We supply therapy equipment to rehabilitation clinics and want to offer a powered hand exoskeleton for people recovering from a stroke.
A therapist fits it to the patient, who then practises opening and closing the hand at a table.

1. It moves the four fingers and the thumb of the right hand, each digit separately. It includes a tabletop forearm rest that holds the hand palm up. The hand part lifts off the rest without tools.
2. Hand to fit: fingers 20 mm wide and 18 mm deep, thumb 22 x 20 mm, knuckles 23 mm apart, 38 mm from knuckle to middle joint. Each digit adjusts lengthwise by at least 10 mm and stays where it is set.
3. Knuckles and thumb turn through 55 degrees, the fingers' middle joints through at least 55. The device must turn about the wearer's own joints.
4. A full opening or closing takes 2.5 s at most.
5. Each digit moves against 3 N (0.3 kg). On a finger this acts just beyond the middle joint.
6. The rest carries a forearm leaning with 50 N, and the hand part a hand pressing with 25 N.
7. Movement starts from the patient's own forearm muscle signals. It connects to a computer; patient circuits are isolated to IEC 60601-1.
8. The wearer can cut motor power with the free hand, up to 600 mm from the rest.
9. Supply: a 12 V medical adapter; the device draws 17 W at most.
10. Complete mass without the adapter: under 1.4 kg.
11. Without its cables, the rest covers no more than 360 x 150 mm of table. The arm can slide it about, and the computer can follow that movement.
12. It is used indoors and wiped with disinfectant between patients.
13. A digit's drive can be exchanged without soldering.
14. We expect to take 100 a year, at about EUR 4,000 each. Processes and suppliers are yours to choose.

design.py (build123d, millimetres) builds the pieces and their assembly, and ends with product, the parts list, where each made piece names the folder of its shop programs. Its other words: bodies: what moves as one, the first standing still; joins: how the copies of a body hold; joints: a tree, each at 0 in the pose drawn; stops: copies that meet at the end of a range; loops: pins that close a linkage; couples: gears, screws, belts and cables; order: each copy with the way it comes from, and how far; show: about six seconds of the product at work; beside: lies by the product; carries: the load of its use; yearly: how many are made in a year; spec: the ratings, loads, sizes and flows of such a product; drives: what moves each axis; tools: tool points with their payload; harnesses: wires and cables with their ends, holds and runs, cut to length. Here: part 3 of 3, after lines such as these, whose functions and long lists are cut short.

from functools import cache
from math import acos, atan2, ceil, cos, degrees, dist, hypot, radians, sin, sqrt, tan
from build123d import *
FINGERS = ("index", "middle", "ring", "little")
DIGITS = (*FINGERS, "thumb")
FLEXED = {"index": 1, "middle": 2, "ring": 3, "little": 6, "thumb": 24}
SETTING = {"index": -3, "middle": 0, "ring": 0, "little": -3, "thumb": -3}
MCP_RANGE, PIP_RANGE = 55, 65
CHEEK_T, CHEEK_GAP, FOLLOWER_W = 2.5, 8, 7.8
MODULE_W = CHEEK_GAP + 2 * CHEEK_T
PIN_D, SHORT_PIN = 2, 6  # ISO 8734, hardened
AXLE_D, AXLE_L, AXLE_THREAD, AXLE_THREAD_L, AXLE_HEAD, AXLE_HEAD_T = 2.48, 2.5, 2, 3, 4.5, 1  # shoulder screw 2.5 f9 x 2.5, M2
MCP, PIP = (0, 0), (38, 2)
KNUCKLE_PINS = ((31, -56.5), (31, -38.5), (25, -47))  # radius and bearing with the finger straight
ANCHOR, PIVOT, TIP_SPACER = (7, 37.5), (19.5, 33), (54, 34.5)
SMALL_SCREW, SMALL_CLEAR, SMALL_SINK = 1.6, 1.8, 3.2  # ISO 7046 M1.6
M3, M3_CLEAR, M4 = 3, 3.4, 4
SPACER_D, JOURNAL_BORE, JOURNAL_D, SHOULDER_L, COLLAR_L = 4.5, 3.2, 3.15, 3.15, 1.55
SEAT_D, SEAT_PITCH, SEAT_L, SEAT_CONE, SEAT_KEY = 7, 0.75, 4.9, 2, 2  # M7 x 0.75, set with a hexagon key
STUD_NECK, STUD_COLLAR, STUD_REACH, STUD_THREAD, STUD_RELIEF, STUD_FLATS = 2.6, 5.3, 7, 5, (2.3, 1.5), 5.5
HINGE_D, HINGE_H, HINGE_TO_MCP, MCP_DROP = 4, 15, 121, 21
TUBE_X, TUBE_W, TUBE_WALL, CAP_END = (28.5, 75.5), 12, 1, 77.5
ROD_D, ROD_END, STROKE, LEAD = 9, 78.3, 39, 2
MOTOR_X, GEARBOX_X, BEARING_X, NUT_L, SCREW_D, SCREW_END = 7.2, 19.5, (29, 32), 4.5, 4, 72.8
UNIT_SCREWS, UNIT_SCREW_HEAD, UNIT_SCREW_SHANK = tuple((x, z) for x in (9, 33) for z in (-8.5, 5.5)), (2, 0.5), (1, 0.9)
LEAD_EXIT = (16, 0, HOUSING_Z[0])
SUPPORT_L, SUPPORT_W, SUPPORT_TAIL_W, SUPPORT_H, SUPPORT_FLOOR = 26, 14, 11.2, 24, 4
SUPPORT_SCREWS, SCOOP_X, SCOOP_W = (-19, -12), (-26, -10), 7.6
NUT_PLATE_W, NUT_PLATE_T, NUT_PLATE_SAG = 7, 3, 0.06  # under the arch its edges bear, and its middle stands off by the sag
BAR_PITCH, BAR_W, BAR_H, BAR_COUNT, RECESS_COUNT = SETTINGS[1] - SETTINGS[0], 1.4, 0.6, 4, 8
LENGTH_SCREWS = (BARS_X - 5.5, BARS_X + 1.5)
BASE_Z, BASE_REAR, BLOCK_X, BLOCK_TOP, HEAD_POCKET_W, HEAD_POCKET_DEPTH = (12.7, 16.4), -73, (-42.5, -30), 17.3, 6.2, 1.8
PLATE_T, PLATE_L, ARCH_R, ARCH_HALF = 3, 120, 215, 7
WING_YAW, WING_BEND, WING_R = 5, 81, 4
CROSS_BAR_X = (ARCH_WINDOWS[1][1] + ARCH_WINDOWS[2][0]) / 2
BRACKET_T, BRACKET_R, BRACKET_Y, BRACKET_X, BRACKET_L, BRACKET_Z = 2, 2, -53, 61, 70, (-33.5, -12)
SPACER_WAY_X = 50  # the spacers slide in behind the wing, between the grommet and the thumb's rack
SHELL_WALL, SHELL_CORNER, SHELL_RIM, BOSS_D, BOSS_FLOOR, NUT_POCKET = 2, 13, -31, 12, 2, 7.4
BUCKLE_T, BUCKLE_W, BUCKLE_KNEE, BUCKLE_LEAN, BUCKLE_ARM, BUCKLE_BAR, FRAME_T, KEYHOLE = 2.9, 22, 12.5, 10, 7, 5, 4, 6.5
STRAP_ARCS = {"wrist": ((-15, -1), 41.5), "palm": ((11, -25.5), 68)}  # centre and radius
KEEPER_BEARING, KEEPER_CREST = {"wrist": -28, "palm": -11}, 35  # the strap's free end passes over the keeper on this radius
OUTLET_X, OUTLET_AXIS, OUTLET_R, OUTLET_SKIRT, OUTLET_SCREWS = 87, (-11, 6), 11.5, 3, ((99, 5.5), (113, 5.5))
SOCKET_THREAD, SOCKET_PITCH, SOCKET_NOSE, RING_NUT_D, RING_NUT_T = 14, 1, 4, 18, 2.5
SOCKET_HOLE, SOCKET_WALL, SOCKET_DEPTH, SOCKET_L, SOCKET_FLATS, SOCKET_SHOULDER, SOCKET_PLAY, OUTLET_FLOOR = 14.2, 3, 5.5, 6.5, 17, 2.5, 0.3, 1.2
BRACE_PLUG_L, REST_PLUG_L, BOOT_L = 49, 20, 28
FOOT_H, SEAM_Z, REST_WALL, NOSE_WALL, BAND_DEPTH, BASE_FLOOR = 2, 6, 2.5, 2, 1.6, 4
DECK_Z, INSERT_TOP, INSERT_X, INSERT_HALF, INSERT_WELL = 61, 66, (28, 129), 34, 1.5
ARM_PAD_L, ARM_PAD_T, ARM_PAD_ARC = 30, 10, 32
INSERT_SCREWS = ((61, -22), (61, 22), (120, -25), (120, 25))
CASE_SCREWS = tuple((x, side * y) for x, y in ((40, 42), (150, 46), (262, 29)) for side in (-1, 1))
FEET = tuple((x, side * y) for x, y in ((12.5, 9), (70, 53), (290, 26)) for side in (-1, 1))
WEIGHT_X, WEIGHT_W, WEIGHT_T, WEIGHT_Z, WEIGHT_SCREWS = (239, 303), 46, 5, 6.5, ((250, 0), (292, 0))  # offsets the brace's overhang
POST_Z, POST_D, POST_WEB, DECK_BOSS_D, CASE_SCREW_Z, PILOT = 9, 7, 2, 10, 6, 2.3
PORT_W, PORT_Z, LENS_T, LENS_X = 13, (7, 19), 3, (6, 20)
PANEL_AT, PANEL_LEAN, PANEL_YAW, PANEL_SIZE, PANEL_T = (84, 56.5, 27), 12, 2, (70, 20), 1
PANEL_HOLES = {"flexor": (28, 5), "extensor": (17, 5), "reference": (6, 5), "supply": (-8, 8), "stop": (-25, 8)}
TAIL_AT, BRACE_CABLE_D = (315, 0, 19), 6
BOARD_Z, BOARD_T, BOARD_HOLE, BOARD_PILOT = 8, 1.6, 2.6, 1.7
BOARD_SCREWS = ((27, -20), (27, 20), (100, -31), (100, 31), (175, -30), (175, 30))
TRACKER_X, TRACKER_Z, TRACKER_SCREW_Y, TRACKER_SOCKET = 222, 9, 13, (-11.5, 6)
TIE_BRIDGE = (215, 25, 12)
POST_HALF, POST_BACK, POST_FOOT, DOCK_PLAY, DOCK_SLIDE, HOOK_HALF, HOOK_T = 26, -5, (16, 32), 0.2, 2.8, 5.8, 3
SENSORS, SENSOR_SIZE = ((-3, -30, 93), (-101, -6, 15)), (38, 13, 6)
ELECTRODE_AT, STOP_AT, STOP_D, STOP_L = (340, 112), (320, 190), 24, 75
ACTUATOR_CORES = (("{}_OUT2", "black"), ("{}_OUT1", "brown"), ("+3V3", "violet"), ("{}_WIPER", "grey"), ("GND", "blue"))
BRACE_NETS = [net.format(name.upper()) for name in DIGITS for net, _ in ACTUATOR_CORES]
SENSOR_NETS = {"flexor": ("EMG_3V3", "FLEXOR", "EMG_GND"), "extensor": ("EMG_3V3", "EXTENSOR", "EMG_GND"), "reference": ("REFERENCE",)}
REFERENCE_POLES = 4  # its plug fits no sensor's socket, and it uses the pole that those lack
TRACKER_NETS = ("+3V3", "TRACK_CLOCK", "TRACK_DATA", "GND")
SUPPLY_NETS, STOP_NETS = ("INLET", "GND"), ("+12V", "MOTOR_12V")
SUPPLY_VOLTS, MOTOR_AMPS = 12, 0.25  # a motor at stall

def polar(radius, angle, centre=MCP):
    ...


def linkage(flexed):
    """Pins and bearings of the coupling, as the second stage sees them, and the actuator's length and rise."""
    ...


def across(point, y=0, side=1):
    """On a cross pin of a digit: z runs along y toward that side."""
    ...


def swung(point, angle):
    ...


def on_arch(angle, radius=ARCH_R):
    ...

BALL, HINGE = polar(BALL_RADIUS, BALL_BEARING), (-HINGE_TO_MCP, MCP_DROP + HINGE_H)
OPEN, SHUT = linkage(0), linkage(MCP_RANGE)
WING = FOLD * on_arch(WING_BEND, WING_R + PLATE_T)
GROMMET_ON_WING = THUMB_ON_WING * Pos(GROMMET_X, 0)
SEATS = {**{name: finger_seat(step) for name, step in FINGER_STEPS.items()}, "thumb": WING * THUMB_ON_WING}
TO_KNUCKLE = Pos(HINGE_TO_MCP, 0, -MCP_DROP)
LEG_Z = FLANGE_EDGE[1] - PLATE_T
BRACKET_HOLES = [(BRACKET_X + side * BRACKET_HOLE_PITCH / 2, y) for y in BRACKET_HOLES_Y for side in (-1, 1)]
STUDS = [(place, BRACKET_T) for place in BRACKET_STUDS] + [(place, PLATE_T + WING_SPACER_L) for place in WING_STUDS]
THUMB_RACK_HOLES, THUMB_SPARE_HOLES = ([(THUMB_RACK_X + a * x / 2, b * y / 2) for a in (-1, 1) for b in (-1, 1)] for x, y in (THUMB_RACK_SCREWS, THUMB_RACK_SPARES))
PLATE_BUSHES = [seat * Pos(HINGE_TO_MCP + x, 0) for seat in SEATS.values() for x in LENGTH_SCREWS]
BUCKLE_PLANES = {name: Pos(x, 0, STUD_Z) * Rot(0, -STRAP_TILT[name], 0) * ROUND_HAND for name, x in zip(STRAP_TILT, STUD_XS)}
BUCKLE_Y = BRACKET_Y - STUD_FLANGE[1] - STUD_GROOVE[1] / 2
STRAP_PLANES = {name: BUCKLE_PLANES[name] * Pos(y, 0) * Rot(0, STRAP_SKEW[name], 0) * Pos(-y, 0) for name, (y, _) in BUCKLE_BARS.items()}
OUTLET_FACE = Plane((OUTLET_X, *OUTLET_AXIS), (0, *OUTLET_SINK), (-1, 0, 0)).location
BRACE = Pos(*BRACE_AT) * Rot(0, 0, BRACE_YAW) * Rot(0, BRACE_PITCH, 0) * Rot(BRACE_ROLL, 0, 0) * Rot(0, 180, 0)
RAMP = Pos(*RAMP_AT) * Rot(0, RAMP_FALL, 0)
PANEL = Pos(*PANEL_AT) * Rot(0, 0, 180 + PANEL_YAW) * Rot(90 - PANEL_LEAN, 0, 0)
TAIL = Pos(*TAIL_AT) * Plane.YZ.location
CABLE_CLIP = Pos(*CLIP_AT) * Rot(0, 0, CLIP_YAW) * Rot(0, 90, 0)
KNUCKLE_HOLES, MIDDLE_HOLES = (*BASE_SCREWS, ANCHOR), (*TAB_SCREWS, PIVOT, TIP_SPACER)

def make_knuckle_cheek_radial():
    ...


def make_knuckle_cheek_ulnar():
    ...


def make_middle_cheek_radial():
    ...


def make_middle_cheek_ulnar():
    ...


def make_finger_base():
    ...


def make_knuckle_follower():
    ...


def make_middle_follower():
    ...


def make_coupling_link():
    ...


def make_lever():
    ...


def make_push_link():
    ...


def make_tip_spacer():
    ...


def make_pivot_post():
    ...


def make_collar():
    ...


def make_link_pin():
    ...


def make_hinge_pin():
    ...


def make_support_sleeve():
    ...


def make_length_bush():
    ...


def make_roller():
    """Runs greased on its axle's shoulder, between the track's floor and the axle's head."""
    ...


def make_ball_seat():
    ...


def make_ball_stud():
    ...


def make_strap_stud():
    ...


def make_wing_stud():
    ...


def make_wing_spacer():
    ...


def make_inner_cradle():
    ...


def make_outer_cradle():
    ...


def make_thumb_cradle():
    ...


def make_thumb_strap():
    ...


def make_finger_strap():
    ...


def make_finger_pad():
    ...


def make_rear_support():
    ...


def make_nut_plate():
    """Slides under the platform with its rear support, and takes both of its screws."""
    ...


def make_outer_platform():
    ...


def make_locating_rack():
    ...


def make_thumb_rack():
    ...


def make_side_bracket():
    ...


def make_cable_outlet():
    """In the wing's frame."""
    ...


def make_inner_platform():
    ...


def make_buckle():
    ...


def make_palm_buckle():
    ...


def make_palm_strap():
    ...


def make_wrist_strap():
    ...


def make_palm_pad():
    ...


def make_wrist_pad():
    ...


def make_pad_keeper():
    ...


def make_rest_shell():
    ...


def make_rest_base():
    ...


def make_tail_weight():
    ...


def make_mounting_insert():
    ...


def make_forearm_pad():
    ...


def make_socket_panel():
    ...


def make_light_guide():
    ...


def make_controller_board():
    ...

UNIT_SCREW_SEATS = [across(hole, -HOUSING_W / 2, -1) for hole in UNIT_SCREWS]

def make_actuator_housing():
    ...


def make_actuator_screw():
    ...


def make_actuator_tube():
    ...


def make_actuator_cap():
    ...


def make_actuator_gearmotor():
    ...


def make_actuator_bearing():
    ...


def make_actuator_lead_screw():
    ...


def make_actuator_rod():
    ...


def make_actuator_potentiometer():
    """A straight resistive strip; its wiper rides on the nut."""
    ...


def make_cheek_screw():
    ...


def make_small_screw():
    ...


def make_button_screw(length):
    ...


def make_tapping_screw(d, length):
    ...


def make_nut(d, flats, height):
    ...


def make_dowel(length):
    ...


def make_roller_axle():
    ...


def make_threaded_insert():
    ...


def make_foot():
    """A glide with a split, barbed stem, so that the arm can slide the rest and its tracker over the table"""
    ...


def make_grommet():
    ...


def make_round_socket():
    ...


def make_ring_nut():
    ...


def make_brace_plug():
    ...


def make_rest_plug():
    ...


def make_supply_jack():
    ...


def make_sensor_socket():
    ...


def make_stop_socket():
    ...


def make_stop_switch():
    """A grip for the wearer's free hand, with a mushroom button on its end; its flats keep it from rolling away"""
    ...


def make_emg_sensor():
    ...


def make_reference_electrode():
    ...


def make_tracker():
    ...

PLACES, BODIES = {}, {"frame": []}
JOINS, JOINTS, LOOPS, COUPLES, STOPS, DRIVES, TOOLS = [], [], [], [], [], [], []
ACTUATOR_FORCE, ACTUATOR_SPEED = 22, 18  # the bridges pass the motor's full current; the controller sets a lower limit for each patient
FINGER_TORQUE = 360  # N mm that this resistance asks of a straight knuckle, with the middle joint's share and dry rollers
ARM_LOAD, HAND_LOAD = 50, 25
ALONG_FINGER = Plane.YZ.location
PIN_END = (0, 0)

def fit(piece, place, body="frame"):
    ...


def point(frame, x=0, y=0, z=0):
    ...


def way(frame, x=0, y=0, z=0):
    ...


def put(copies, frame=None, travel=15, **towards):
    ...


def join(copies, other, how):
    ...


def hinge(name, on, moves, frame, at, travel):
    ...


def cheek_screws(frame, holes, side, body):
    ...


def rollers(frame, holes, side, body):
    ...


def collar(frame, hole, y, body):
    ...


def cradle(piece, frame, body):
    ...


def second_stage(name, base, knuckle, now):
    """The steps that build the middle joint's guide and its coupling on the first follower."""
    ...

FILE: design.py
def actuator(name, base, now, follower):
    """The steps that hang the actuator on the first follower's ball joint."""
    case, rod, screw, carrier = (f"{name} {word}" for word in ("actuator", "rod", "lead screw", "first follower"))
    frame = base * swung(HINGE, now["rise"])
    parts = [fit(f"Actuator {part}", frame, case) for part in ("housing", "tube", "cap", "gearmotor", "bearing", "potentiometer")]
    parts += [fit("Actuator screw", frame * place, case) for place in UNIT_SCREW_SEATS]
    spindle, ram = fit("Actuator lead screw", frame, screw), fit("Actuator rod", frame * Pos(now["length"] - ROD_END - STUD_REACH, 0), rod)
    join([parts[0], parts[2], parts[5]], parts[1], "glue")
    ball = frame * Pos(now["length"], 0)
    stud = fit("Ball stud", ball * Rot(0, 90, 0), rod)
    swing = [linkage(flexed)["rise"] - now["rise"] for flexed in range(MCP_RANGE + 1)]
    stroke = [round(end["length"] - now["length"], 3) for end in (OPEN, SHUT)]
    hinge(f"{name} rear hinge", "frame", case, base, HINGE, (min(swing), max(swing)))
    JOINTS.append({"name": name, "type": "slide", "on": case, "moves": rod, "at": point(frame, CAP_END), "axis": way(frame, x=1), "range": stroke})
    JOINTS.append({"name": screw, "type": "hinge", "on": case, "moves": screw, "at": point(frame, sum(BEARING_X) / 2), "axis": way(frame, x=1)})
    COUPLES.append({"follows": screw, "drive": name, "ratio": -360 / LEAD, "between": [spindle, ram], "unit": True})
    LOOPS.append({"between": [rod, carrier], "type": "ball", "at": point(ball), "axis": way(frame, y=1)})
    DRIVES.append({"joint": name, "by": [parts[1], ram], "rated": ACTUATOR_FORCE, "peak": ACTUATOR_FORCE, "speed": ACTUATOR_SPEED})
    seats = {side: fit("Ball seat", ball * across(PIN_END, side * MODULE_W / 2, -side), carrier) for side in (1, -1)}
    join(list(seats.values()), follower, "glue")  # set just free of the ball; medium thread locker holds them there, and a key undoes it
    return [{"group": case, "steps": [put([*parts, spindle, ram]), put(stud, frame, x=1)]}, put(f"@{case}", frame, x=-1),
            *[put(seat, frame, y=side) for side, seat in seats.items()]]


def digit(name):
    """The steps that build one digit aside and mount it on the platform."""
    seat, now, carrier = BRACE * SEATS[name], linkage(FLEXED[name]), f"{name} first follower"
    support = seat * Pos(SETTING[name], 0)
    base = support * TO_KNUCKLE
    knuckle = base * swung(MCP, FLEXED[name])
    holes, inside = [polar(*pin) for pin in KNUCKLE_PINS], CHEEK_GAP / 2
    follower, cheek_copy = fit("Knuckle follower", knuckle, carrier), fit("Knuckle cheek radial", base)
    hinge(f"{name} MCP", "frame", carrier, base, MCP, (-FLEXED[name], MCP_RANGE - FLEXED[name]))
    coupled = name in FINGERS
    carried = second_stage(name, base, knuckle, now) if coupled else cradle("Thumb cradle", knuckle, carrier)
    radial, ulnar = (rollers(knuckle, holes, side, carrier) for side in (1, -1))
    STOPS.extend({"joint": name, "at": round(end["length"] - now["length"], 3), "between": [radial[0]["put"][2], cheek_copy]} for end in (OPEN, SHUT))
    steps = [
        put(fit("Finger base", base)),
        put(cheek_copy, base, y=1),
        put(fit("Pivot post" if coupled else "Tip spacer", base * across(ANCHOR, inside, -1)), base, y=-1),
        cheek_screws(base, KNUCKLE_HOLES, 1, "frame"),
        {"group": carrier, "steps": [put(follower), *carried]},
        put(f"@{carrier}", base, 25, y=-1),
        *radial,
        *[collar(base, ANCHOR, y, "frame") for y in (COLLAR_L - inside, -inside) if coupled],
        put(fit("Knuckle cheek ulnar", base), base, y=-1),
        cheek_screws(base, KNUCKLE_HOLES, -1, "frame"),
        *ulnar,
        *actuator(name, base, now, follower)]
    length_screws = [fit("Length screw", seat * TO_KNUCKLE * Pos(x, 0, BASE_Z[0] + HEAD_POCKET_DEPTH) * Rot(180, 0, 0)) for x in LENGTH_SCREWS]
    support_copy = fit("Rear support", support)
    sleeves = join([fit("Support sleeve", support * Pos(x, 0, SUPPORT_FLOOR) * Rot(180, 0, 0)) for x in SUPPORT_SCREWS], support_copy, "press")
    return [
        {"group": name, "steps": steps},
        {"put": [f"@{name}"], "path": [way(seat, z=-1.6 * BAR_H), way(seat, x=100)]},
        put(length_screws, seat, z=-1),
        {"group": f"{name} support", "steps": [put(support_copy), put(sleeves, seat, 25, z=1)]},
        put(f"@{name} support", seat, 30, z=1),
        put(fit("Nut plate", support * Pos(0, 0, -PLATE_T - NUT_PLATE_T - NUT_PLATE_SAG * coupled)), seat, z=-1),
        put([fit("Support screw", support * Pos(x, 0, SUPPORT_FLOOR)) for x in SUPPORT_SCREWS], seat, 25, z=1),
        put(join(fit("Hinge pin", support * across((0, HINGE_H), -SUPPORT_W / 2)), support_copy, "press"), seat, 16, y=-1)]


def hand_fittings():
    """The steps that add the side bracket, the inner platform, the thumb and the straps."""
    bracket, shell = fit("Side bracket", BRACE), fit("Inner platform", BRACE)
    screws = [fit("Plate screw", BRACE * Pos(x, y, LEG_Z - BRACKET_T) * Rot(180, 0, 0)) for x, y in BRACKET_HOLES]
    steps, studs = [put(bracket, BRACE, z=-1), put(screws, BRACE, z=-1), put(shell, BRACE, 70, z=-1)], []
    for place, sheet in STUDS:
        frame = BRACE * place
        studs.append(fit("Strap stud" if sheet == BRACKET_T else "Wing stud", frame))
        if sheet > BRACKET_T:
            steps.append({"put": [fit("Wing spacer", frame * Pos(0, 0, -sheet))], "path": [way(frame, x=SPACER_WAY_X - place.position.X), way(frame, y=60)]})
        steps += [put(fit("Stud nut", frame * Pos(0, 0, -sheet - BOSS_FLOOR) * Rot(180, 0, 0)), frame, 20, z=-1), put(studs[-1], frame, z=1)]
    steps += digit("thumb")
    for (name, plane), stud in zip(STRAP_PLANES.items(), studs):
        frame, (centre, radius) = BRACE * plane, STRAP_ARCS[name]
        on_stud = BRACE * BUCKLE_PLANES[name] * Pos(BUCKLE_Y, 0)
        clasp = join(fit("Palm buckle" if name == "palm" else "Buckle", on_stud), stud, "snap")
        strap = join(join(fit(f"{name.title()} strap", frame), clasp, "sew"), shell, "sew")
        pad = join(fit(f"{name.title()} pad", frame), strap, "sew")
        keeper = join(fit("Pad keeper", frame * Pos(*centre) * Rot(0, 0, -KEEPER_BEARING[name]) * Pos(0, radius) * Rot(0, 90, 0)), pad, "glue")
        steps += [{"put": [clasp], "path": [way(on_stud, y=-KEYHOLE), way(on_stud, x=-10)]}, {"put": [strap], "in_place": "threaded"},
                  put(pad, frame, 25, z=-1), {"put": [keeper], "in_place": "threaded"}]
    return steps


OUTLET_SOCKET = BRACE * WING * OUTLET_FACE
ON_SOCKET = Pos(0, 0, RING_NUT_T)
PANEL_PARTS = {name: PANEL * Pos(x, 0, PANEL_T) for name, (x, _) in PANEL_HOLES.items()}
SENSOR_PLACES = [Pos(x, y) * Rot(0, 0, angle) for x, y, angle in SENSORS]
STOP_PLACE = Pos(*STOP_AT, STOP_D / 2) * Rot(0, -90, 0)


def brace():
    wing, thumb = BRACE * WING, BRACE * SEATS["thumb"] * TO_KNUCKLE
    return [
        put(fit("Outer platform", BRACE)),
        put(join(fit("Grommet", wing * GROMMET_ON_WING), "Outer platform-1", "snap"), wing, z=1),
        *[put(join(fit("Length bush", BRACE * place * Rot(180, 0, 0)), "Outer platform-1", "press"), BRACE * place, z=1) for place in PLATE_BUSHES],
        put(fit("Locating rack", BRACE), BRACE, z=-1),
        put(fit("Thumb rack", thumb), thumb, z=-1),
        put([fit("Rack screw", thumb * Pos(x, y, MCP_DROP)) for x, y in THUMB_RACK_HOLES], thumb, z=1),
        *[step for name in FINGERS for step in digit(name)],
        {"group": "outlet", "steps": [put(fit("Cable outlet", wing)), put(fit("Brace socket", OUTLET_SOCKET), OUTLET_SOCKET, 25, x=1),
                                      put(fit("Brace socket nut", OUTLET_SOCKET), OUTLET_SOCKET, z=1)]},
        put("@outlet", wing * Rot(WING_BEND / 2, 0, 0), 25, z=1),
        put([fit("Outlet screw", wing * Pos(x, y, OUTLET_SKIRT)) for x, y in OUTLET_SCREWS], wing, z=1),
        *hand_fittings()]


def rest():
    base, shell = fit("Rest base", Pos()), fit("Rest shell", Pos())
    fitted = [put(shell),
              put(join([fit("Threaded insert", Pos(x, y, DECK_Z)) for x, y in INSERT_SCREWS], shell, "press"), z=1),  # knurled, and melted in with an iron
              put(join(fit("Light guide", Pos(0, 0, PORT_Z[1] - LENS_T)), shell, "glue"), x=-1),
              put(fit("Rest socket", TAIL), x=-1),
              put(fit("Rest socket nut", TAIL), x=1),
              put(fit("Socket panel", PANEL), PANEL, z=1)]
    for name, place in PANEL_PARTS.items():
        piece, nut = {"supply": ("Supply jack", "Panel nut"), "stop": ("Stop socket", "Panel nut"),
                      "reference": ("Reference socket", "Socket nut")}.get(name, ("Sensor socket", "Socket nut"))
        fitted += [put(fit(piece, place), PANEL, 20, z=1), put(fit(nut, place * Pos(0, 0, -PANEL_T - REST_WALL) * Rot(180, 0, 30)), PANEL, z=-1)]
    return [
        put(base),
        put(join([fit("Foot", Pos(x, y, FOOT_H)) for x, y in FEET], base, "snap"), z=-1),
        put(fit("Tail weight", Pos(0, 0, WEIGHT_Z)), z=1),
        put([fit("Weight screw", Pos(x, y, WEIGHT_Z - REST_WALL) * Rot(180, 0, 0)) for x, y in WEIGHT_SCREWS], z=-1),
        put([fit("Controller board", Pos(0, 0, BOARD_Z)), fit("Tracker", Pos(TRACKER_X, 0, TRACKER_Z))], z=1),
        put([fit("Board screw", Pos(x, y, BOARD_Z + BOARD_T)) for x, y in BOARD_SCREWS]
            + [fit("Board screw", Pos(TRACKER_X, side * TRACKER_SCREW_Y, TRACKER_Z + BOARD_T)) for side in (-1, 1)], z=1),
        {"group": "shell", "steps": fitted},
        put("@shell", travel=45, z=1),
        put([fit("Case screw", Pos(x, y, CASE_SCREW_Z) * Rot(180, 0, 0)) for x, y in CASE_SCREWS], z=-1),
        put(fit("Mounting insert", Pos()), z=1),
        put([fit("Insert screw", Pos(x, y, INSERT_TOP - INSERT_WELL)) for x, y in INSERT_SCREWS], z=1),
        put(join(fit("Forearm pad", RAMP * Pos(ARM_PAD_L / 2, 0) * ALONG_FINGER), shell, "glue"), RAMP, 25, z=1)]


# Cheek, cradle, rack and plate screws, roller axles, ball studs, ball seats and both sockets' ring nuts go in with thread locker
ORDER = [*rest(), {"group": "brace", "steps": brace()}, {"put": ["@brace"], "path": [way(BRACE, x=DOCK_SLIDE), way(BRACE, z=-40)]},
         put(fit("Brace plug", OUTLET_SOCKET * ON_SOCKET), OUTLET_SOCKET, z=1), put(fit("Rest plug", TAIL * ON_SOCKET), x=1),
         put([*[fit("EMG sensor", place) for place in SENSOR_PLACES], fit("Reference electrode", Pos(*ELECTRODE_AT)), fit("Stop switch", STOP_PLACE)], z=1)]
join("Outer platform-1", "Mounting insert-1", "snap")  # this insert takes the brace palm up only


# ---- Wiring
# Rails: 12 V, 2.5 A from a medical plug supply, fused on the board; the motor rail, 12 V, 1.3 A at the bridges' limit, behind the
# hand-held stop switch; 3.3 V, 0.1 A from the board's converter; an isolated 3.3 V, 15 mA for the EMG stage and an isolated 5 V, 20 mA for the USB port.
# Each actuator's motor has an H-bridge that limits it to 0.26 A or less, and its potentiometer an analogue input: actuator leads, brace cable, tail harness.
# The EMG sensors and the reference electrode reach the isolated converter by their leads and the panel harness; the tracker has its own harness.

def solder(copy, frame, z, pins, pitch=2):
    """Solder lugs on the back of a panel part, in a square pattern."""
    side = ceil(sqrt(pins))
    spots = [[pitch * (v - (side - 1) / 2) for v in divmod(k, side)] for k in range(pins)]
    return {"on": copy, "by": "solder", "at": point(frame, z=z), "out": way(frame, z=-1), "pins": {str(k): point(frame, x, y, z) for k, (x, y) in enumerate(spots, 1)}}


def on_board(ref):
    return {"board": "Controller board-1", "ref": ref}


def in_brace(*points):
    return [point(BRACE, *p) for p in points]


def wires(nets, source, target, kinds, amps, first=1):
    return [[net, f"{source}.{k + 1}", f"{target}.{first + k}", kind, current] for k, (net, kind, current) in enumerate(zip(nets, kinds, amps))]


CORE_COLOURS = [colour for _, colour in ACTUATOR_CORES] * len(DIGITS)
BRACE_WIRES = [f"AWG30 silicone {colour}" for colour in CORE_COLOURS]
CORE_AMPS = [MOTOR_AMPS, MOTOR_AMPS, 0.001, 0.001, 0.001] * len(DIGITS)
LEAD_TIES = {**{name: BRACE * Pos(CROSS_BAR_X, 0) * on_arch(angle) * Pos(0, 0, -PLATE_T - depth) for name, angle, depth in (("ulnar", -1, 1.7), ("radial", 5.8, 2.3))},
             "wing": BRACE * WING * Pos(69, 3, -PLATE_T - 1.6) * Rot(0, 0, -90)}
LEAD_PLUGS = {"index": ((66, 17, -5), (1, -0.5, 0)), "middle": ((67, 4, -4.5), (1, -0.1, 0)), "ring": ((67, -9, -4.5), (1, -0.1, 0)),
              "little": ((66, -16, -5), (1, 0.1, 0)), "thumb": ((50, 38.3, -30), (1, 0, 1))}  # place and heading of each plug pair
LEAD_RUNS = {"index": (26, 26, "radial"), "middle": (24, 24, "radial"), "ring": (24, 18, "ulnar"), "little": (26, 24, "ulnar"), "thumb": (39, 29, "wing")}  # both free lengths, and the tie


def inline_plug(name, side, mate):
    at, heading = LEAD_PLUGS[name]
    return {"by": "PicoBlade 5", "at": point(BRACE, *at), "out": way(BRACE, *(side * Vector(heading).normalized())), "mates": mate, "keyed": "lead length and label"}


def actuator_lead(name):
    """Through the platform to a plug of its own, so that a digit is changed without solder"""
    copy, count = DIGITS.index(name), len(ACTUATOR_CORES)
    frame, first = PLACES["Actuator housing"][copy], count * copy
    ends = {"unit": {"on": f"Actuator housing-{copy + 1}", "by": "lead", "at": point(frame, *LEAD_EXIT), "out": way(frame, z=-1), "row": way(frame, y=1), "pitch": 0.9},
            "plug": inline_plug(name, -1, f"Outlet harness.{name}")}
    after = "Outlet screw-2" if name in FINGERS else f"Hinge pin-{copy + 1}"
    return {"name": f"{name.title()} lead", "after": after, "ends": ends, "runs": [{"via": ["unit", LEAD_RUNS[name][0], "plug"], "cover": "sleeve"}],
            "wires": wires(BRACE_NETS[first:first + count], "unit", "plug", BRACE_WIRES, CORE_AMPS)}


def outlet_harness():
    """Soldered to its socket on the bench, threaded through the outlet and the fold, and tied to the platform's inner side"""
    count = len(ACTUATOR_CORES)
    ends = {name: inline_plug(name, 1, f"{name.title()} lead.plug") for name in DIGITS}
    ends["socket"] = solder("Brace socket-1", OUTLET_SOCKET, -SOCKET_L, len(BRACE_NETS), 1.5)
    runs = [[name, length, tie] for name, (_, length, tie) in LEAD_RUNS.items()]
    runs += [["ulnar", 25, "radial", 63, *in_brace((84, 37, -8.5), (97, 43, -10), (105, 47.5, -6.5), (102, 53.5, -1)), "socket"],
             ["wing", 65, *in_brace((87, 43.5, -11), (100, 45.5, -11), (107, 49.5, -6), (103, 54.5, -1)), "socket"]]
    return {"name": "Outlet harness", "after": "Outlet screw-2", "ends": ends, "runs": [{"via": run, "cover": "sleeve"} for run in runs],
            "holds": {name: {"tie": "Outer platform-1", "at": point(frame), "along": way(frame, y=1)} for name, frame in LEAD_TIES.items()},
            "wires": [wire for k, name in enumerate(DIGITS) for wire in wires(BRACE_NETS[k * count:(k + 1) * count], name, "socket", BRACE_WIRES, CORE_AMPS, k * count + 1)]}


def brace_cable():
    ends = {name: {"on": f"{name.title()} socket-1", "drawn": f"{name.title()} plug-1", "by": "M17 26", "at": point(frame * ON_SOCKET, z=length + BOOT_L), "out": way(frame, z=1)}
            for name, frame, length in (("brace", OUTLET_SOCKET, BRACE_PLUG_L), ("rest", TAIL, REST_PLUG_L))}
    cores = [[net, str(k), str(k), colour, amps] for k, (net, colour, amps) in enumerate(zip(BRACE_NETS, CORE_COLOURS, CORE_AMPS), 1)]
    return {"name": "Brace cable", "ends": ends, "holds": {"clip": {"by": "Rest shell-1", "at": point(CABLE_CLIP), "along": way(CABLE_CLIP, z=1)}},
            "runs": [["rest", 212, [392, 8, 30], [396, 22, 50], [376, 36, 58], [330, 42, 48], "clip", 225, [200, 60, 35], [130, 62, 66], "brace"]],
            "cables": [{"kind": "25x0.08 black flexible cable", "d": BRACE_CABLE_D, "from": "rest", "to": "brace", "cores": cores}]}


def inner_harnesses():
    """Inside the rest, long enough to plug in before the shell goes on"""
    last = f"Board screw-{len(PLACES['Board screw'])}"
    sensor_ends, sensor_wires = {"board": on_board("J5")}, []
    for k, name in enumerate(("flexor", "extensor"), 1):
        sensor_ends[name] = solder(f"Sensor socket-{k}", PANEL_PARTS[name], -9, 3)
        sensor_wires += wires(SENSOR_NETS[name], name, "board", ("AWG28 red", "AWG28 white", "AWG28 black"), [0.002] * 3, len(sensor_wires) + 1)
    sensor_ends["reference"] = solder("Reference socket-1", PANEL_PARTS["reference"], -9, REFERENCE_POLES)
    sensor_wires.append(["REFERENCE", f"reference.{REFERENCE_POLES}", f"board.{len(sensor_wires) + 1}", "AWG28 green", 0.002])
    tracker = {"on": "Tracker-1", "by": "JST PH 4", "at": [TRACKER_X + TRACKER_SOCKET[0], 0, TRACKER_Z + BOARD_T + TRACKER_SOCKET[1]], "out": [0, 0, 1], "row": [0, -1, 0]}
    harnesses = [
        {"name": "Tail harness", "ends": {"socket": solder("Rest socket-1", TAIL, -SOCKET_L, len(BRACE_NETS), 1.5), "board": on_board("J4")},
         "holds": {"bridge": {"tie": "Rest base-1", "at": [*TIE_BRIDGE[:2], TIE_BRIDGE[2] + 2.5], "along": [1, 0, 0]}},
         "runs": [{"via": ["board", 80, [172, 8, 32], [195, 24, 20], "bridge", 120, [245, 20, 16], [268, -14, 16], "socket"], "cover": "ties"}],
         "wires": wires(BRACE_NETS, "socket", "board", [f"AWG28 {colour}" for colour in CORE_COLOURS], CORE_AMPS)},
        {"name": "Panel harness", "ends": sensor_ends, "wires": sensor_wires,
         "runs": [{"via": [name, 75, [PANEL_PARTS[name].position.X, 22, 42], [PANEL_PARTS[name].position.X, 14, 32], "board"], "cover": "twisted"} for name in SENSOR_NETS]},
        {"name": "Tracker harness", "ends": {"tracker": tracker, "board": on_board("J6")}, "runs": [["board", 55, [192, -8, 30], "tracker"]],
         "wires": wires(TRACKER_NETS, "tracker", "board", [f"AWG28 {colour}" for colour in ("red", "yellow", "white", "black")], [0.025] * 4)}]
    for name, copy, ref, nets, colours in (("supply", "Supply jack-1", "J2", SUPPLY_NETS, ("red", "black")), ("stop", "Stop socket-1", "J3", STOP_NETS, ("red", "orange"))):
        x = PANEL_PARTS[name].position.X + 8
        harnesses.append({"name": f"{name.title()} harness", "ends": {name: solder(copy, PANEL_PARTS[name], -13, 2, 3), "board": on_board(ref)},
                          "runs": [{"via": [name, 75, [x, 22, 42], [x, 12, 32], "board"], "cover": "twisted"}],
                          "wires": wires(nets, name, "board", [f"AWG22 {colour}" for colour in colours], [1.4] * 2)})
    return [{**harness, "after": last} for harness in harnesses]


def outer_lead(name, kind, d, amps, plug, far, *way_there):
    return {"name": name, "ends": {"plug": plug, "far": far}, "runs": [["plug", *way_there, "far"]], "cables": [{"kind": kind, "d": d, "from": "plug", "to": "far", "amps": amps}]}


def panel_plug(copy, name, kind):
    return {"on": copy, "by": kind, "at": point(PANEL_PARTS[name], z=2), "out": way(PANEL, z=1)}


def sensor_lead(k):
    return {"on": f"EMG sensor-{k}", "by": "lead", "at": point(SENSOR_PLACES[k - 1], SENSOR_SIZE[0] / 2, 0, SENSOR_SIZE[2] / 2), "out": way(SENSOR_PLACES[k - 1], x=1)}


HARNESSES = [
    *map(actuator_lead, DIGITS), outlet_harness(), brace_cable(), *inner_harnesses(),
    outer_lead("Computer cable", "black USB cable", 3.6, 0.01, on_board("J1"), {"by": "open", "at": [-202, -79, 2], "out": [1, 1, 0]}, 214, [-46, 2, 11], [-80, -9, 10], [-123, -26, 8], [-162, -41, 3]),
    outer_lead("Supply lead", "2x0.5 DC cable", 3.2, 1.4, panel_plug("Supply jack-1", "supply", "barrel"), {"by": "open", "at": [240, 150, 2], "out": [-1, -0.2, 0]}, 190, [98, 120, 22], [150, 138, 2]),
    # The stop's lead reaches the wearer's free hand; with it unplugged the motors have no power
    outer_lead("Stop lead", "2x0.34 flexible cable", 3.5, 1.4, panel_plug("Stop socket-1", "stop", "M8 3"), {"on": "Stop switch-1", "by": "lead", "at": point(STOP_PLACE), "out": way(STOP_PLACE, z=-1)},
               1300, [112, 108, 34], [145, 123, 12], [220, 126, 2], [460, 128, 2], [526, 155, 2], [553, 221, 2], [526, 287, 2], [460, 314, 2],
               [356, 314, 2], [321, 283, 2], [356, 252, 2], [460, 252, 2], [495, 221, 2], [460, 190, 2], [390, 190, 3]),
    # The patient leads reach the forearm's muscles and the elbow; their slack lies behind the rest
    outer_lead("Flexor lead", "3x0.05 screened cable", 1.6, 0.002, panel_plug("Sensor socket-1", "flexor", "M5 3"), sensor_lead(1),
               400, [62, 96, 27], [84, 101, 6], [150, 101, 1], [172, 88, 1], [150, 74, 1], [60, 70, 1], [22, 53, 1], [0, 22, 1]),
    outer_lead("Extensor lead", "3x0.05 screened cable", 1.6, 0.002, panel_plug("Sensor socket-2", "extensor", "M5 3"), sensor_lead(2),
               480, [73, 98, 28], [96, 106, 7], [160, 106, 1], [186, 88, 1], [160, 69, 1], [60, 66, 1], [20, 48, 3], [-12, 20, 3], [-45, 8, 1]),
    outer_lead("Reference lead", "1x0.14 screened cable", 1.6, 0.001, panel_plug("Reference socket-1", "reference", f"M5 {REFERENCE_POLES}"),
               {"on": "Reference electrode-1", "by": "lead", "at": [ELECTRODE_AT[0] - 7, ELECTRODE_AT[1], 2], "out": [-1, 0, 0]}, 300, [86, 101, 28], [112, 112, 5], [200, 114, 1])]


def grip(flexed, digits=DIGITS):
    return {name: round(linkage(flexed)["length"] - linkage(FLEXED[name])["length"], 2) for name in digits}


def copies(piece, shape):
    return [place * shape for place in PLACES[piece]]


if __name__ == "__main__":
    assembly = Compound(children=[
        *copies("Rest shell", make_rest_shell()),  # Rest shell
        *copies("Rest base", make_rest_base()),  # Rest base
        *copies("Mounting insert", make_mounting_insert()),  # Mounting insert
        *copies("Forearm pad", make_forearm_pad()),  # Forearm pad
        *copies("Socket panel", make_socket_panel()),  # Socket panel
        *copies("Light guide", make_light_guide()),  # Light guide
        *copies("Controller board", make_controller_board()),  # Controller board
        *copies("Outer platform", make_outer_platform()),  # Outer platform
        *copies("Side bracket", make_side_bracket()),  # Side bracket
        *copies("Locating rack", make_locating_rack()),  # Locating rack
        *copies("Thumb rack", make_thumb_rack()),  # Thumb rack
        *copies("Inner platform", make_inner_platform()),  # Inner platform
        *copies("Cable outlet", make_cable_outlet()),  # Cable outlet
        *copies("Rear support", make_rear_support()),  # Rear support
        *copies("Finger base", make_finger_base()),  # Finger base
        *copies("Knuckle cheek radial", make_knuckle_cheek_radial()),  # Knuckle cheek radial
        *copies("Knuckle cheek ulnar", make_knuckle_cheek_ulnar()),  # Knuckle cheek ulnar
        *copies("Middle cheek radial", make_middle_cheek_radial()),  # Middle cheek radial
        *copies("Middle cheek ulnar", make_middle_cheek_ulnar()),  # Middle cheek ulnar
        *copies("Knuckle follower", make_knuckle_follower()),  # Knuckle follower
        *copies("Middle follower", make_middle_follower()),  # Middle follower
        *copies("Coupling link", make_coupling_link()),  # Coupling link
        *copies("Lever", make_lever()),  # Lever
        *copies("Push link", make_push_link()),  # Push link
        *copies("Link pin", make_link_pin()),  # Link pin
        *copies("Pivot post", make_pivot_post()),  # Pivot post
        *copies("Tip spacer", make_tip_spacer()),  # Tip spacer
        *copies("Collar", make_collar()),  # Collar
        *copies("Roller", make_roller()),  # Roller
        *copies("Hinge pin", make_hinge_pin()),  # Hinge pin
        *copies("Ball stud", make_ball_stud()),  # Ball stud
        *copies("Ball seat", make_ball_seat()),  # Ball seat
        *copies("Strap stud", make_strap_stud()),  # Strap stud
        *copies("Wing stud", make_wing_stud()),  # Wing stud
        *copies("Wing spacer", make_wing_spacer()),  # Wing spacer
        *copies("Inner cradle", make_inner_cradle()),  # Inner cradle
        *copies("Outer cradle", make_outer_cradle()),  # Outer cradle
        *copies("Finger pad", make_finger_pad()),  # Finger pad
        *copies("Finger strap", make_finger_strap()),  # Finger strap
        *copies("Palm strap", make_palm_strap()),  # Palm strap
        *copies("Wrist strap", make_wrist_strap()),  # Wrist strap
        *copies("Palm pad", make_palm_pad()),  # Palm pad
        *copies("Wrist pad", make_wrist_pad()),  # Wrist pad
        *copies("Pad keeper", make_pad_keeper()),  # Pad keeper
        *copies("Buckle", make_buckle()),  # Buckle
        *copies("Palm buckle", make_palm_buckle()),  # Palm buckle
        *copies("Thumb cradle", make_thumb_cradle()),  # Thumb cradle
        *copies("Thumb strap", make_thumb_strap()),  # Thumb strap
        *copies("Support sleeve", make_support_sleeve()),  # Support sleeve
        *copies("Nut plate", make_nut_plate()),  # Nut plate
        *copies("Length bush", make_length_bush()),  # Length bush
        *copies("Tail weight", make_tail_weight()),  # Tail weight
        *copies("Actuator housing", make_actuator_housing()),  # Actuator housing
        *copies("Actuator tube", make_actuator_tube()),  # Actuator tube
        *copies("Actuator screw", make_actuator_screw()),  # Actuator screw
        *copies("Actuator cap", make_actuator_cap()),  # Actuator cap
        *copies("Actuator gearmotor", make_actuator_gearmotor()),  # Actuator gearmotor
        *copies("Actuator bearing", make_actuator_bearing()),  # Actuator bearing
        *copies("Actuator potentiometer", make_actuator_potentiometer()),  # Actuator potentiometer
        *copies("Actuator lead screw", make_actuator_lead_screw()),  # Actuator lead screw
        *copies("Actuator rod", make_actuator_rod()),  # Actuator rod
        *copies("Roller axle", make_roller_axle()),  # Roller axle
        *copies("Short pin", make_dowel(SHORT_PIN)),  # Short pin
        *copies("Cheek screw", make_cheek_screw()),  # Cheek screw
        *copies("Cradle screw", make_small_screw()),  # Cradle screw
        *copies("Rack screw", make_small_screw()),  # Rack screw
        *copies("Plate screw", make_button_screw(6)),  # Plate screw
        *copies("Support screw", make_button_screw(10)),  # Support screw
        *copies("Length screw", make_button_screw(6)),  # Length screw
        *copies("Outlet screw", make_button_screw(6)),  # Outlet screw
        *copies("Weight screw", make_button_screw(6)),  # Weight screw
        *copies("Insert screw", make_button_screw(8)),  # Insert screw
        *copies("Board screw", make_tapping_screw(2.2, 6.5)),  # Board screw
        *copies("Case screw", make_tapping_screw(2.9, 9.5)),  # Case screw
        *copies("Stud nut", make_nut(M4, 7, 3.2)),  # Stud nut
        *copies("Panel nut", make_nut(8, 13, 4)),  # Panel nut
        *copies("Socket nut", make_nut(5, 8, 2.5)),  # Socket nut
        *copies("Threaded insert", make_threaded_insert()),  # Threaded insert
        *copies("Foot", make_foot()),  # Foot
        *copies("Grommet", make_grommet()),  # Grommet
        *copies("Supply jack", make_supply_jack()),  # Supply jack
        *copies("Brace socket", make_round_socket()),  # Brace socket
        *copies("Brace socket nut", make_ring_nut()),  # Brace socket nut
        *copies("Rest socket", make_round_socket()),  # Rest socket
        *copies("Rest socket nut", make_ring_nut()),  # Rest socket nut
        *copies("Brace plug", make_brace_plug()),  # Brace plug
        *copies("Rest plug", make_rest_plug()),  # Rest plug
        *copies("Sensor socket", make_sensor_socket()),  # Sensor socket

        *copies("Reference socket", make_sensor_socket()),  # Reference socket
        *copies("Stop socket", make_stop_socket()),  # Stop socket
        *copies("Stop switch", make_stop_switch()),  # Stop switch
        *copies("EMG sensor", make_emg_sensor()),  # EMG sensor
        *copies("Reference electrode", make_reference_electrode()),  # Reference electrode
        *copies("Tracker", make_tracker()),  # Tracker
    ])


def made(name, material, finish, **more):
    return {name: {"folder": name.lower().replace(" ", "_"), "material": material, "finish": finish, **more}}


def thread(male, d, pitch, first, last, axis=2):
    return {"male": male, "d": d, "pitch": pitch, "from": [first * (k == axis) for k in range(3)], "to": [last * (k == axis) for k in range(3)]}


BARREL_THREAD = {"male": False, "d": SEAT_D, "pitch": SEAT_PITCH, "from": point(across(BALL, -MODULE_W / 2)), "to": point(across(BALL, MODULE_W / 2))}
UNIT_THREAD = thread(True, UNIT_SCREW_SHANK[0], 0.25, -UNIT_SCREW_HEAD[1], -UNIT_SCREW_HEAD[1] - UNIT_SCREW_SHANK[1])
HOUSING_THREADS = [{**UNIT_THREAD, "male": False, **{end: point(place, *UNIT_THREAD[end]) for end in ("from", "to")}} for place in UNIT_SCREW_SEATS]
ACTUATOR = f"linear actuator with lead screw and potentiometer, {SUPPLY_VOLTS} V {MOTOR_AMPS} A, 50:1, {ACTUATOR_FORCE} N, {STROKE} mm stroke"
SOCKET_FINISHES = {"Brace": "nickel", "Rest": "blackened steel"}
GUIDE_GREY, CRADLE_GREY = "#7d838f anodised aluminium", "#7d838f paint"
BLUE, PAD_BLUE, BLACK, WHITE = "#0c97dc paint", "#16b0dc rubber", "#17181c plastic", "#f1f2f4 paint"

product = {
    "name": "Hand rehabilitation exoskeleton",
    "yearly": 100,
    "pieces": {
        **made("Rest shell", "PA12", WHITE),
        **made("Rest base", "PA12", WHITE),
        **made("Mounting insert", "PA12", BLACK),
        **made("Forearm pad", "foam", "#e6c117 rubber"),
        **made("Socket panel", "ABS", BLACK),
        **made("Light guide", "acrylic", "#f2c200 plastic"),
        **made("Controller board", "FR4", "green plastic"),
        **made("Outer platform", "aluminium 5052-H32", "aluminium"),
        **made("Side bracket", "aluminium 5052-H32", "aluminium"),
        **made("Locating rack", "aluminium 6061-T6", "aluminium"),
        **made("Thumb rack", "aluminium 6061-T6", "aluminium"),
        **made("Inner platform", "PA12", BLUE),
        **made("Cable outlet", "PA12", "#55575c paint"),
        **made("Rear support", "PA12", BLACK),
        **made("Finger base", "aluminium 7075-T6", GUIDE_GREY),
        **made("Knuckle cheek radial", "aluminium 7075-T6", GUIDE_GREY),
        **made("Knuckle cheek ulnar", "aluminium 7075-T6", GUIDE_GREY),
        **made("Middle cheek radial", "aluminium 7075-T6", GUIDE_GREY),
        **made("Middle cheek ulnar", "aluminium 7075-T6", GUIDE_GREY),
        **made("Knuckle follower", "aluminium 6061-T6", GUIDE_GREY, threads=[BARREL_THREAD]),
        **made("Middle follower", "aluminium 6061-T6", GUIDE_GREY),
        **made("Coupling link", "phosphor bronze", "phosphor bronze"),
        **made("Lever", "stainless spring steel 301", "stainless steel"),
        **made("Push link", "phosphor bronze", "phosphor bronze"),
        **made("Link pin", "stainless steel 303", "stainless steel"),
        **made("Pivot post", "brass C360", "brass"),
        **made("Tip spacer", "brass C360", "brass"),
        **made("Collar", "brass C360", "brass"),
        **made("Hinge pin", "brass C360", "brass"),
        **made("Ball stud", "stainless steel 303", "stainless steel"),
        **made("Ball seat", "brass C360", "nickel", threads=[thread(True, SEAT_D, SEAT_PITCH, 0, SEAT_L)]),
        **made("Strap stud", "brass C360", "brass"),
        **made("Wing stud", "brass C360", "brass"),
        **made("Wing spacer", "aluminium 6061-T6", "aluminium"),
        **made("Inner cradle", "PA12", CRADLE_GREY),
        **made("Outer cradle", "aluminium 6061-T6", GUIDE_GREY),
        **made("Finger pad", "foam", PAD_BLUE),
        **made("Finger strap", "fabric", "black fabric"),
        **made("Palm strap", "fabric", "black fabric"),
        **made("Wrist strap", "fabric", "black fabric"),
        **made("Palm pad", "foam", PAD_BLUE),
        **made("Wrist pad", "foam", PAD_BLUE),
        **made("Pad keeper", "rubber CR", PAD_BLUE),
        **made("Buckle", "PA12", BLACK),
        **made("Roller", "phosphor bronze", "phosphor bronze"),
        **made("Nut plate", "mild steel S235", "zinc"),
        **made("Tail weight", "mild steel S235", "zinc"),
        **made("Support sleeve", "brass C360", "brass"),
        **made("Length bush", "phosphor bronze", "phosphor bronze"),
        **made("Palm buckle", "PA12", BLACK),
        **made("Thumb cradle", "aluminium 6061-T6", GUIDE_GREY),
        **made("Thumb strap", "fabric", "black fabric"),
        "Actuator housing": {"bought": ACTUATOR, "finish": BLACK, "material": "PA6-GF30", "grams": 7, "threads": HOUSING_THREADS},
        "Actuator tube": {"bought": ACTUATOR, "finish": "aluminium", "material": "aluminium 6063-T6", "grams": 5.3},
        "Actuator screw": {"bought": ACTUATOR, "finish": "nickel", "material": "steel", "grams": 0.016, "threads": [UNIT_THREAD]},
        "Actuator cap": {"bought": ACTUATOR, "finish": BLACK, "material": "PA6-GF30", "grams": 0.3},
        "Actuator gearmotor": {"bought": ACTUATOR, "finish": "steel", "material": "steel", "grams": 10},
        "Actuator bearing": {"bought": ACTUATOR, "finish": "steel", "material": "steel", "grams": 1.2},
        "Actuator potentiometer": {"bought": ACTUATOR, "finish": BLACK, "material": "PET", "grams": 0.1},
        "Actuator lead screw": {"bought": ACTUATOR, "finish": "brass", "material": "brass C360", "grams": 4},
        "Actuator rod": {"bought": ACTUATOR, "finish": "aluminium", "material": "aluminium 6061-T6", "grams": 6,
                         "threads": [thread(False, M3, 0.5, ROD_END, SCREW_END + 0.5, 0)]},
        "Roller axle": {"bought": "low-head shoulder screw 2.5x2.5, M2, hardened stainless", "finish": "stainless steel", "material": "stainless steel 420", "grams": 0.31,
                        "threads": [thread(True, AXLE_THREAD, 0.4, 0, -AXLE_THREAD_L)]},
        "Short pin": {"bought": "hardened dowel pin ISO 8734 2x6, stainless", "finish": "stainless steel", "material": "stainless steel 420", "grams": 0.15},
        "Cheek screw": {"bought": "countersunk screw ISO 7046 M1.6x5", "finish": "stainless steel", "material": "stainless steel 304", "grams": 0.09,
                        "threads": [thread(True, SMALL_SCREW, 0.35, -1, -5)]},
        "Cradle screw": {"bought": "ISO7045 M1.6x5", "finish": "stainless steel"},
        "Rack screw": {"bought": "ISO7045 M1.6x5", "finish": "stainless steel"},
        "Plate screw": {"bought": "ISO7380 M3x6", "finish": "stainless steel"},
        "Support screw": {"bought": "ISO7380 M3x10", "finish": "stainless steel"},
        "Length screw": {"bought": "ISO7380 M3x6", "finish": "stainless steel"},
        "Outlet screw": {"bought": "ISO7380 M3x6", "finish": "stainless steel"},
        "Weight screw": {"bought": "ISO7380 M3x6", "finish": "stainless steel"},
        "Insert screw": {"bought": "ISO7380 M3x8", "finish": "blackened steel"},
        "Board screw": {"bought": "TAPPING 2.2x6.5"},
        "Case screw": {"bought": "TAPPING 2.9x9.5"},
        "Stud nut": {"bought": "ISO4032 M4", "finish": "stainless steel"},
        "Panel nut": {"bought": "ISO4035 M8x1"},
        "Socket nut": {"bought": "ISO4035 M5x0.5"},
        "Threaded insert": {"bought": "INSERT M3x4"},
        "Foot": {"bought": "snap-in polyethylene glide, head 12 x 2, for a hole of 4 in 2 mm", "finish": "#9a9da2 plastic", "material": "HDPE", "grams": 0.22},
        "Grommet": {"bought": "rubber grommet, bore 9, for a hole of 11 in 3 mm sheet", "finish": "black rubber", "material": "rubber EPDM", "grams": 0.2},
        "Supply jack": {"bought": "JACK 5.5x2.1"},
        **{f"{name} socket": {"bought": "round panel socket M14x1, rear-mounted on a hexagon shoulder, 26 poles, 1 A 60 V, solder cups", "finish": finish, "material": "brass C360", "grams": 10,
                              "threads": [thread(True, SOCKET_THREAD, SOCKET_PITCH, -SOCKET_WALL, RING_NUT_T + SOCKET_NOSE)]} for name, finish in SOCKET_FINISHES.items()},
        **{f"{name} socket nut": {"bought": "slotted ring nut M14x1, 18 across", "finish": finish, "material": "brass C360", "grams": 2,
                                  "threads": [thread(False, SOCKET_THREAD, SOCKET_PITCH, 0, RING_NUT_T)]} for name, finish in SOCKET_FINISHES.items()},
        "Brace plug": {"bought": "round plug, 26 poles, keyed, screw-locking, metal", "finish": "nickel", "material": "brass C360", "grams": 38,
                       "threads": [thread(False, SOCKET_THREAD, SOCKET_PITCH, 0, SOCKET_NOSE)]},
        "Rest plug": {"bought": "round plug, 26 poles, keyed, screw-locking, moulded", "finish": BLACK, "material": "PVC", "grams": 16,
                      "threads": [thread(False, SOCKET_THREAD, SOCKET_PITCH, 0, SOCKET_NOSE)]},
        "Sensor socket": {"bought": "touch-proof M5 socket, 3 poles, keyed", "finish": BLACK, "material": "PBT-GF30", "grams": 1,
                          "threads": [thread(True, 5, 0.5, 0, -9)]},
        "Reference socket": {"bought": "touch-proof M5 socket, 4 poles, keyed", "finish": BLACK, "material": "PBT-GF30", "grams": 1,
                             "threads": [thread(True, 5, 0.5, 0, -9)]},
        "Stop socket": {"bought": "M8 panel socket, 3 poles, 3 A 60 V", "finish": "nickel", "material": "brass C360", "grams": 4,
                        "threads": [thread(True, 8, 1, 0, -9)]},
        "Stop switch": {"bought": "hand-held latching stop switch with lead, normally closed, 24 V 3 A", "finish": "red plastic", "material": "PC", "grams": 18},
        "EMG sensor": {"bought": "active EMG sensor 3.3 V 2 mA, with lead", "finish": "#12a56e plastic", "material": "ABS", "grams": 4},
        "Reference electrode": {"bought": "snap electrode with lead", "finish": BLACK, "material": "ABS", "grams": 2},
        "Tracker": {"bought": "optical tracking sensor module with lens, 3.3 V 25 mA", "finish": "green plastic", "material": "FR4", "grams": 5},
    },
    "bodies": BODIES,
    "joins": JOINS,
    "joints": JOINTS,
    "loops": LOOPS,
    "couples": COUPLES,
    "stops": STOPS,
    "drives": DRIVES,
    "tools": TOOLS,
    "harnesses": HARNESSES,
    "order": ORDER,
    "carries": [{"on": ["Rest shell-1"], "newtons": ARM_LOAD}, {"on": ["Inner platform-1"], "newtons": HAND_LOAD}],
    "beside": ["EMG sensor-1", "EMG sensor-2", "Reference electrode-1", "Stop switch-1"],
    "show": [{"move": {**grip(40), **grip(54, ["thumb"])}, "seconds": 2}, {"move": grip(1), "seconds": 2.2},
             {"move": grip(32, ("thumb", "index", "middle")), "seconds": 1.2}, {"move": {**grip(54), **grip(1, ("thumb", "index"))}, "seconds": 2.2},
             {"move": dict.fromkeys(DIGITS, 0), "seconds": 2.2}],
    "spec": {"grams": 1100, "volts": SUPPLY_VOLTS, "watts": 17,
             "work": [{"drive": name, "by": "motor", "out": f"{name} MCP", "travel": MCP_RANGE, "newtons": FINGER_TORQUE, "rated": ACTUATOR_FORCE} for name in DIGITS]},
}
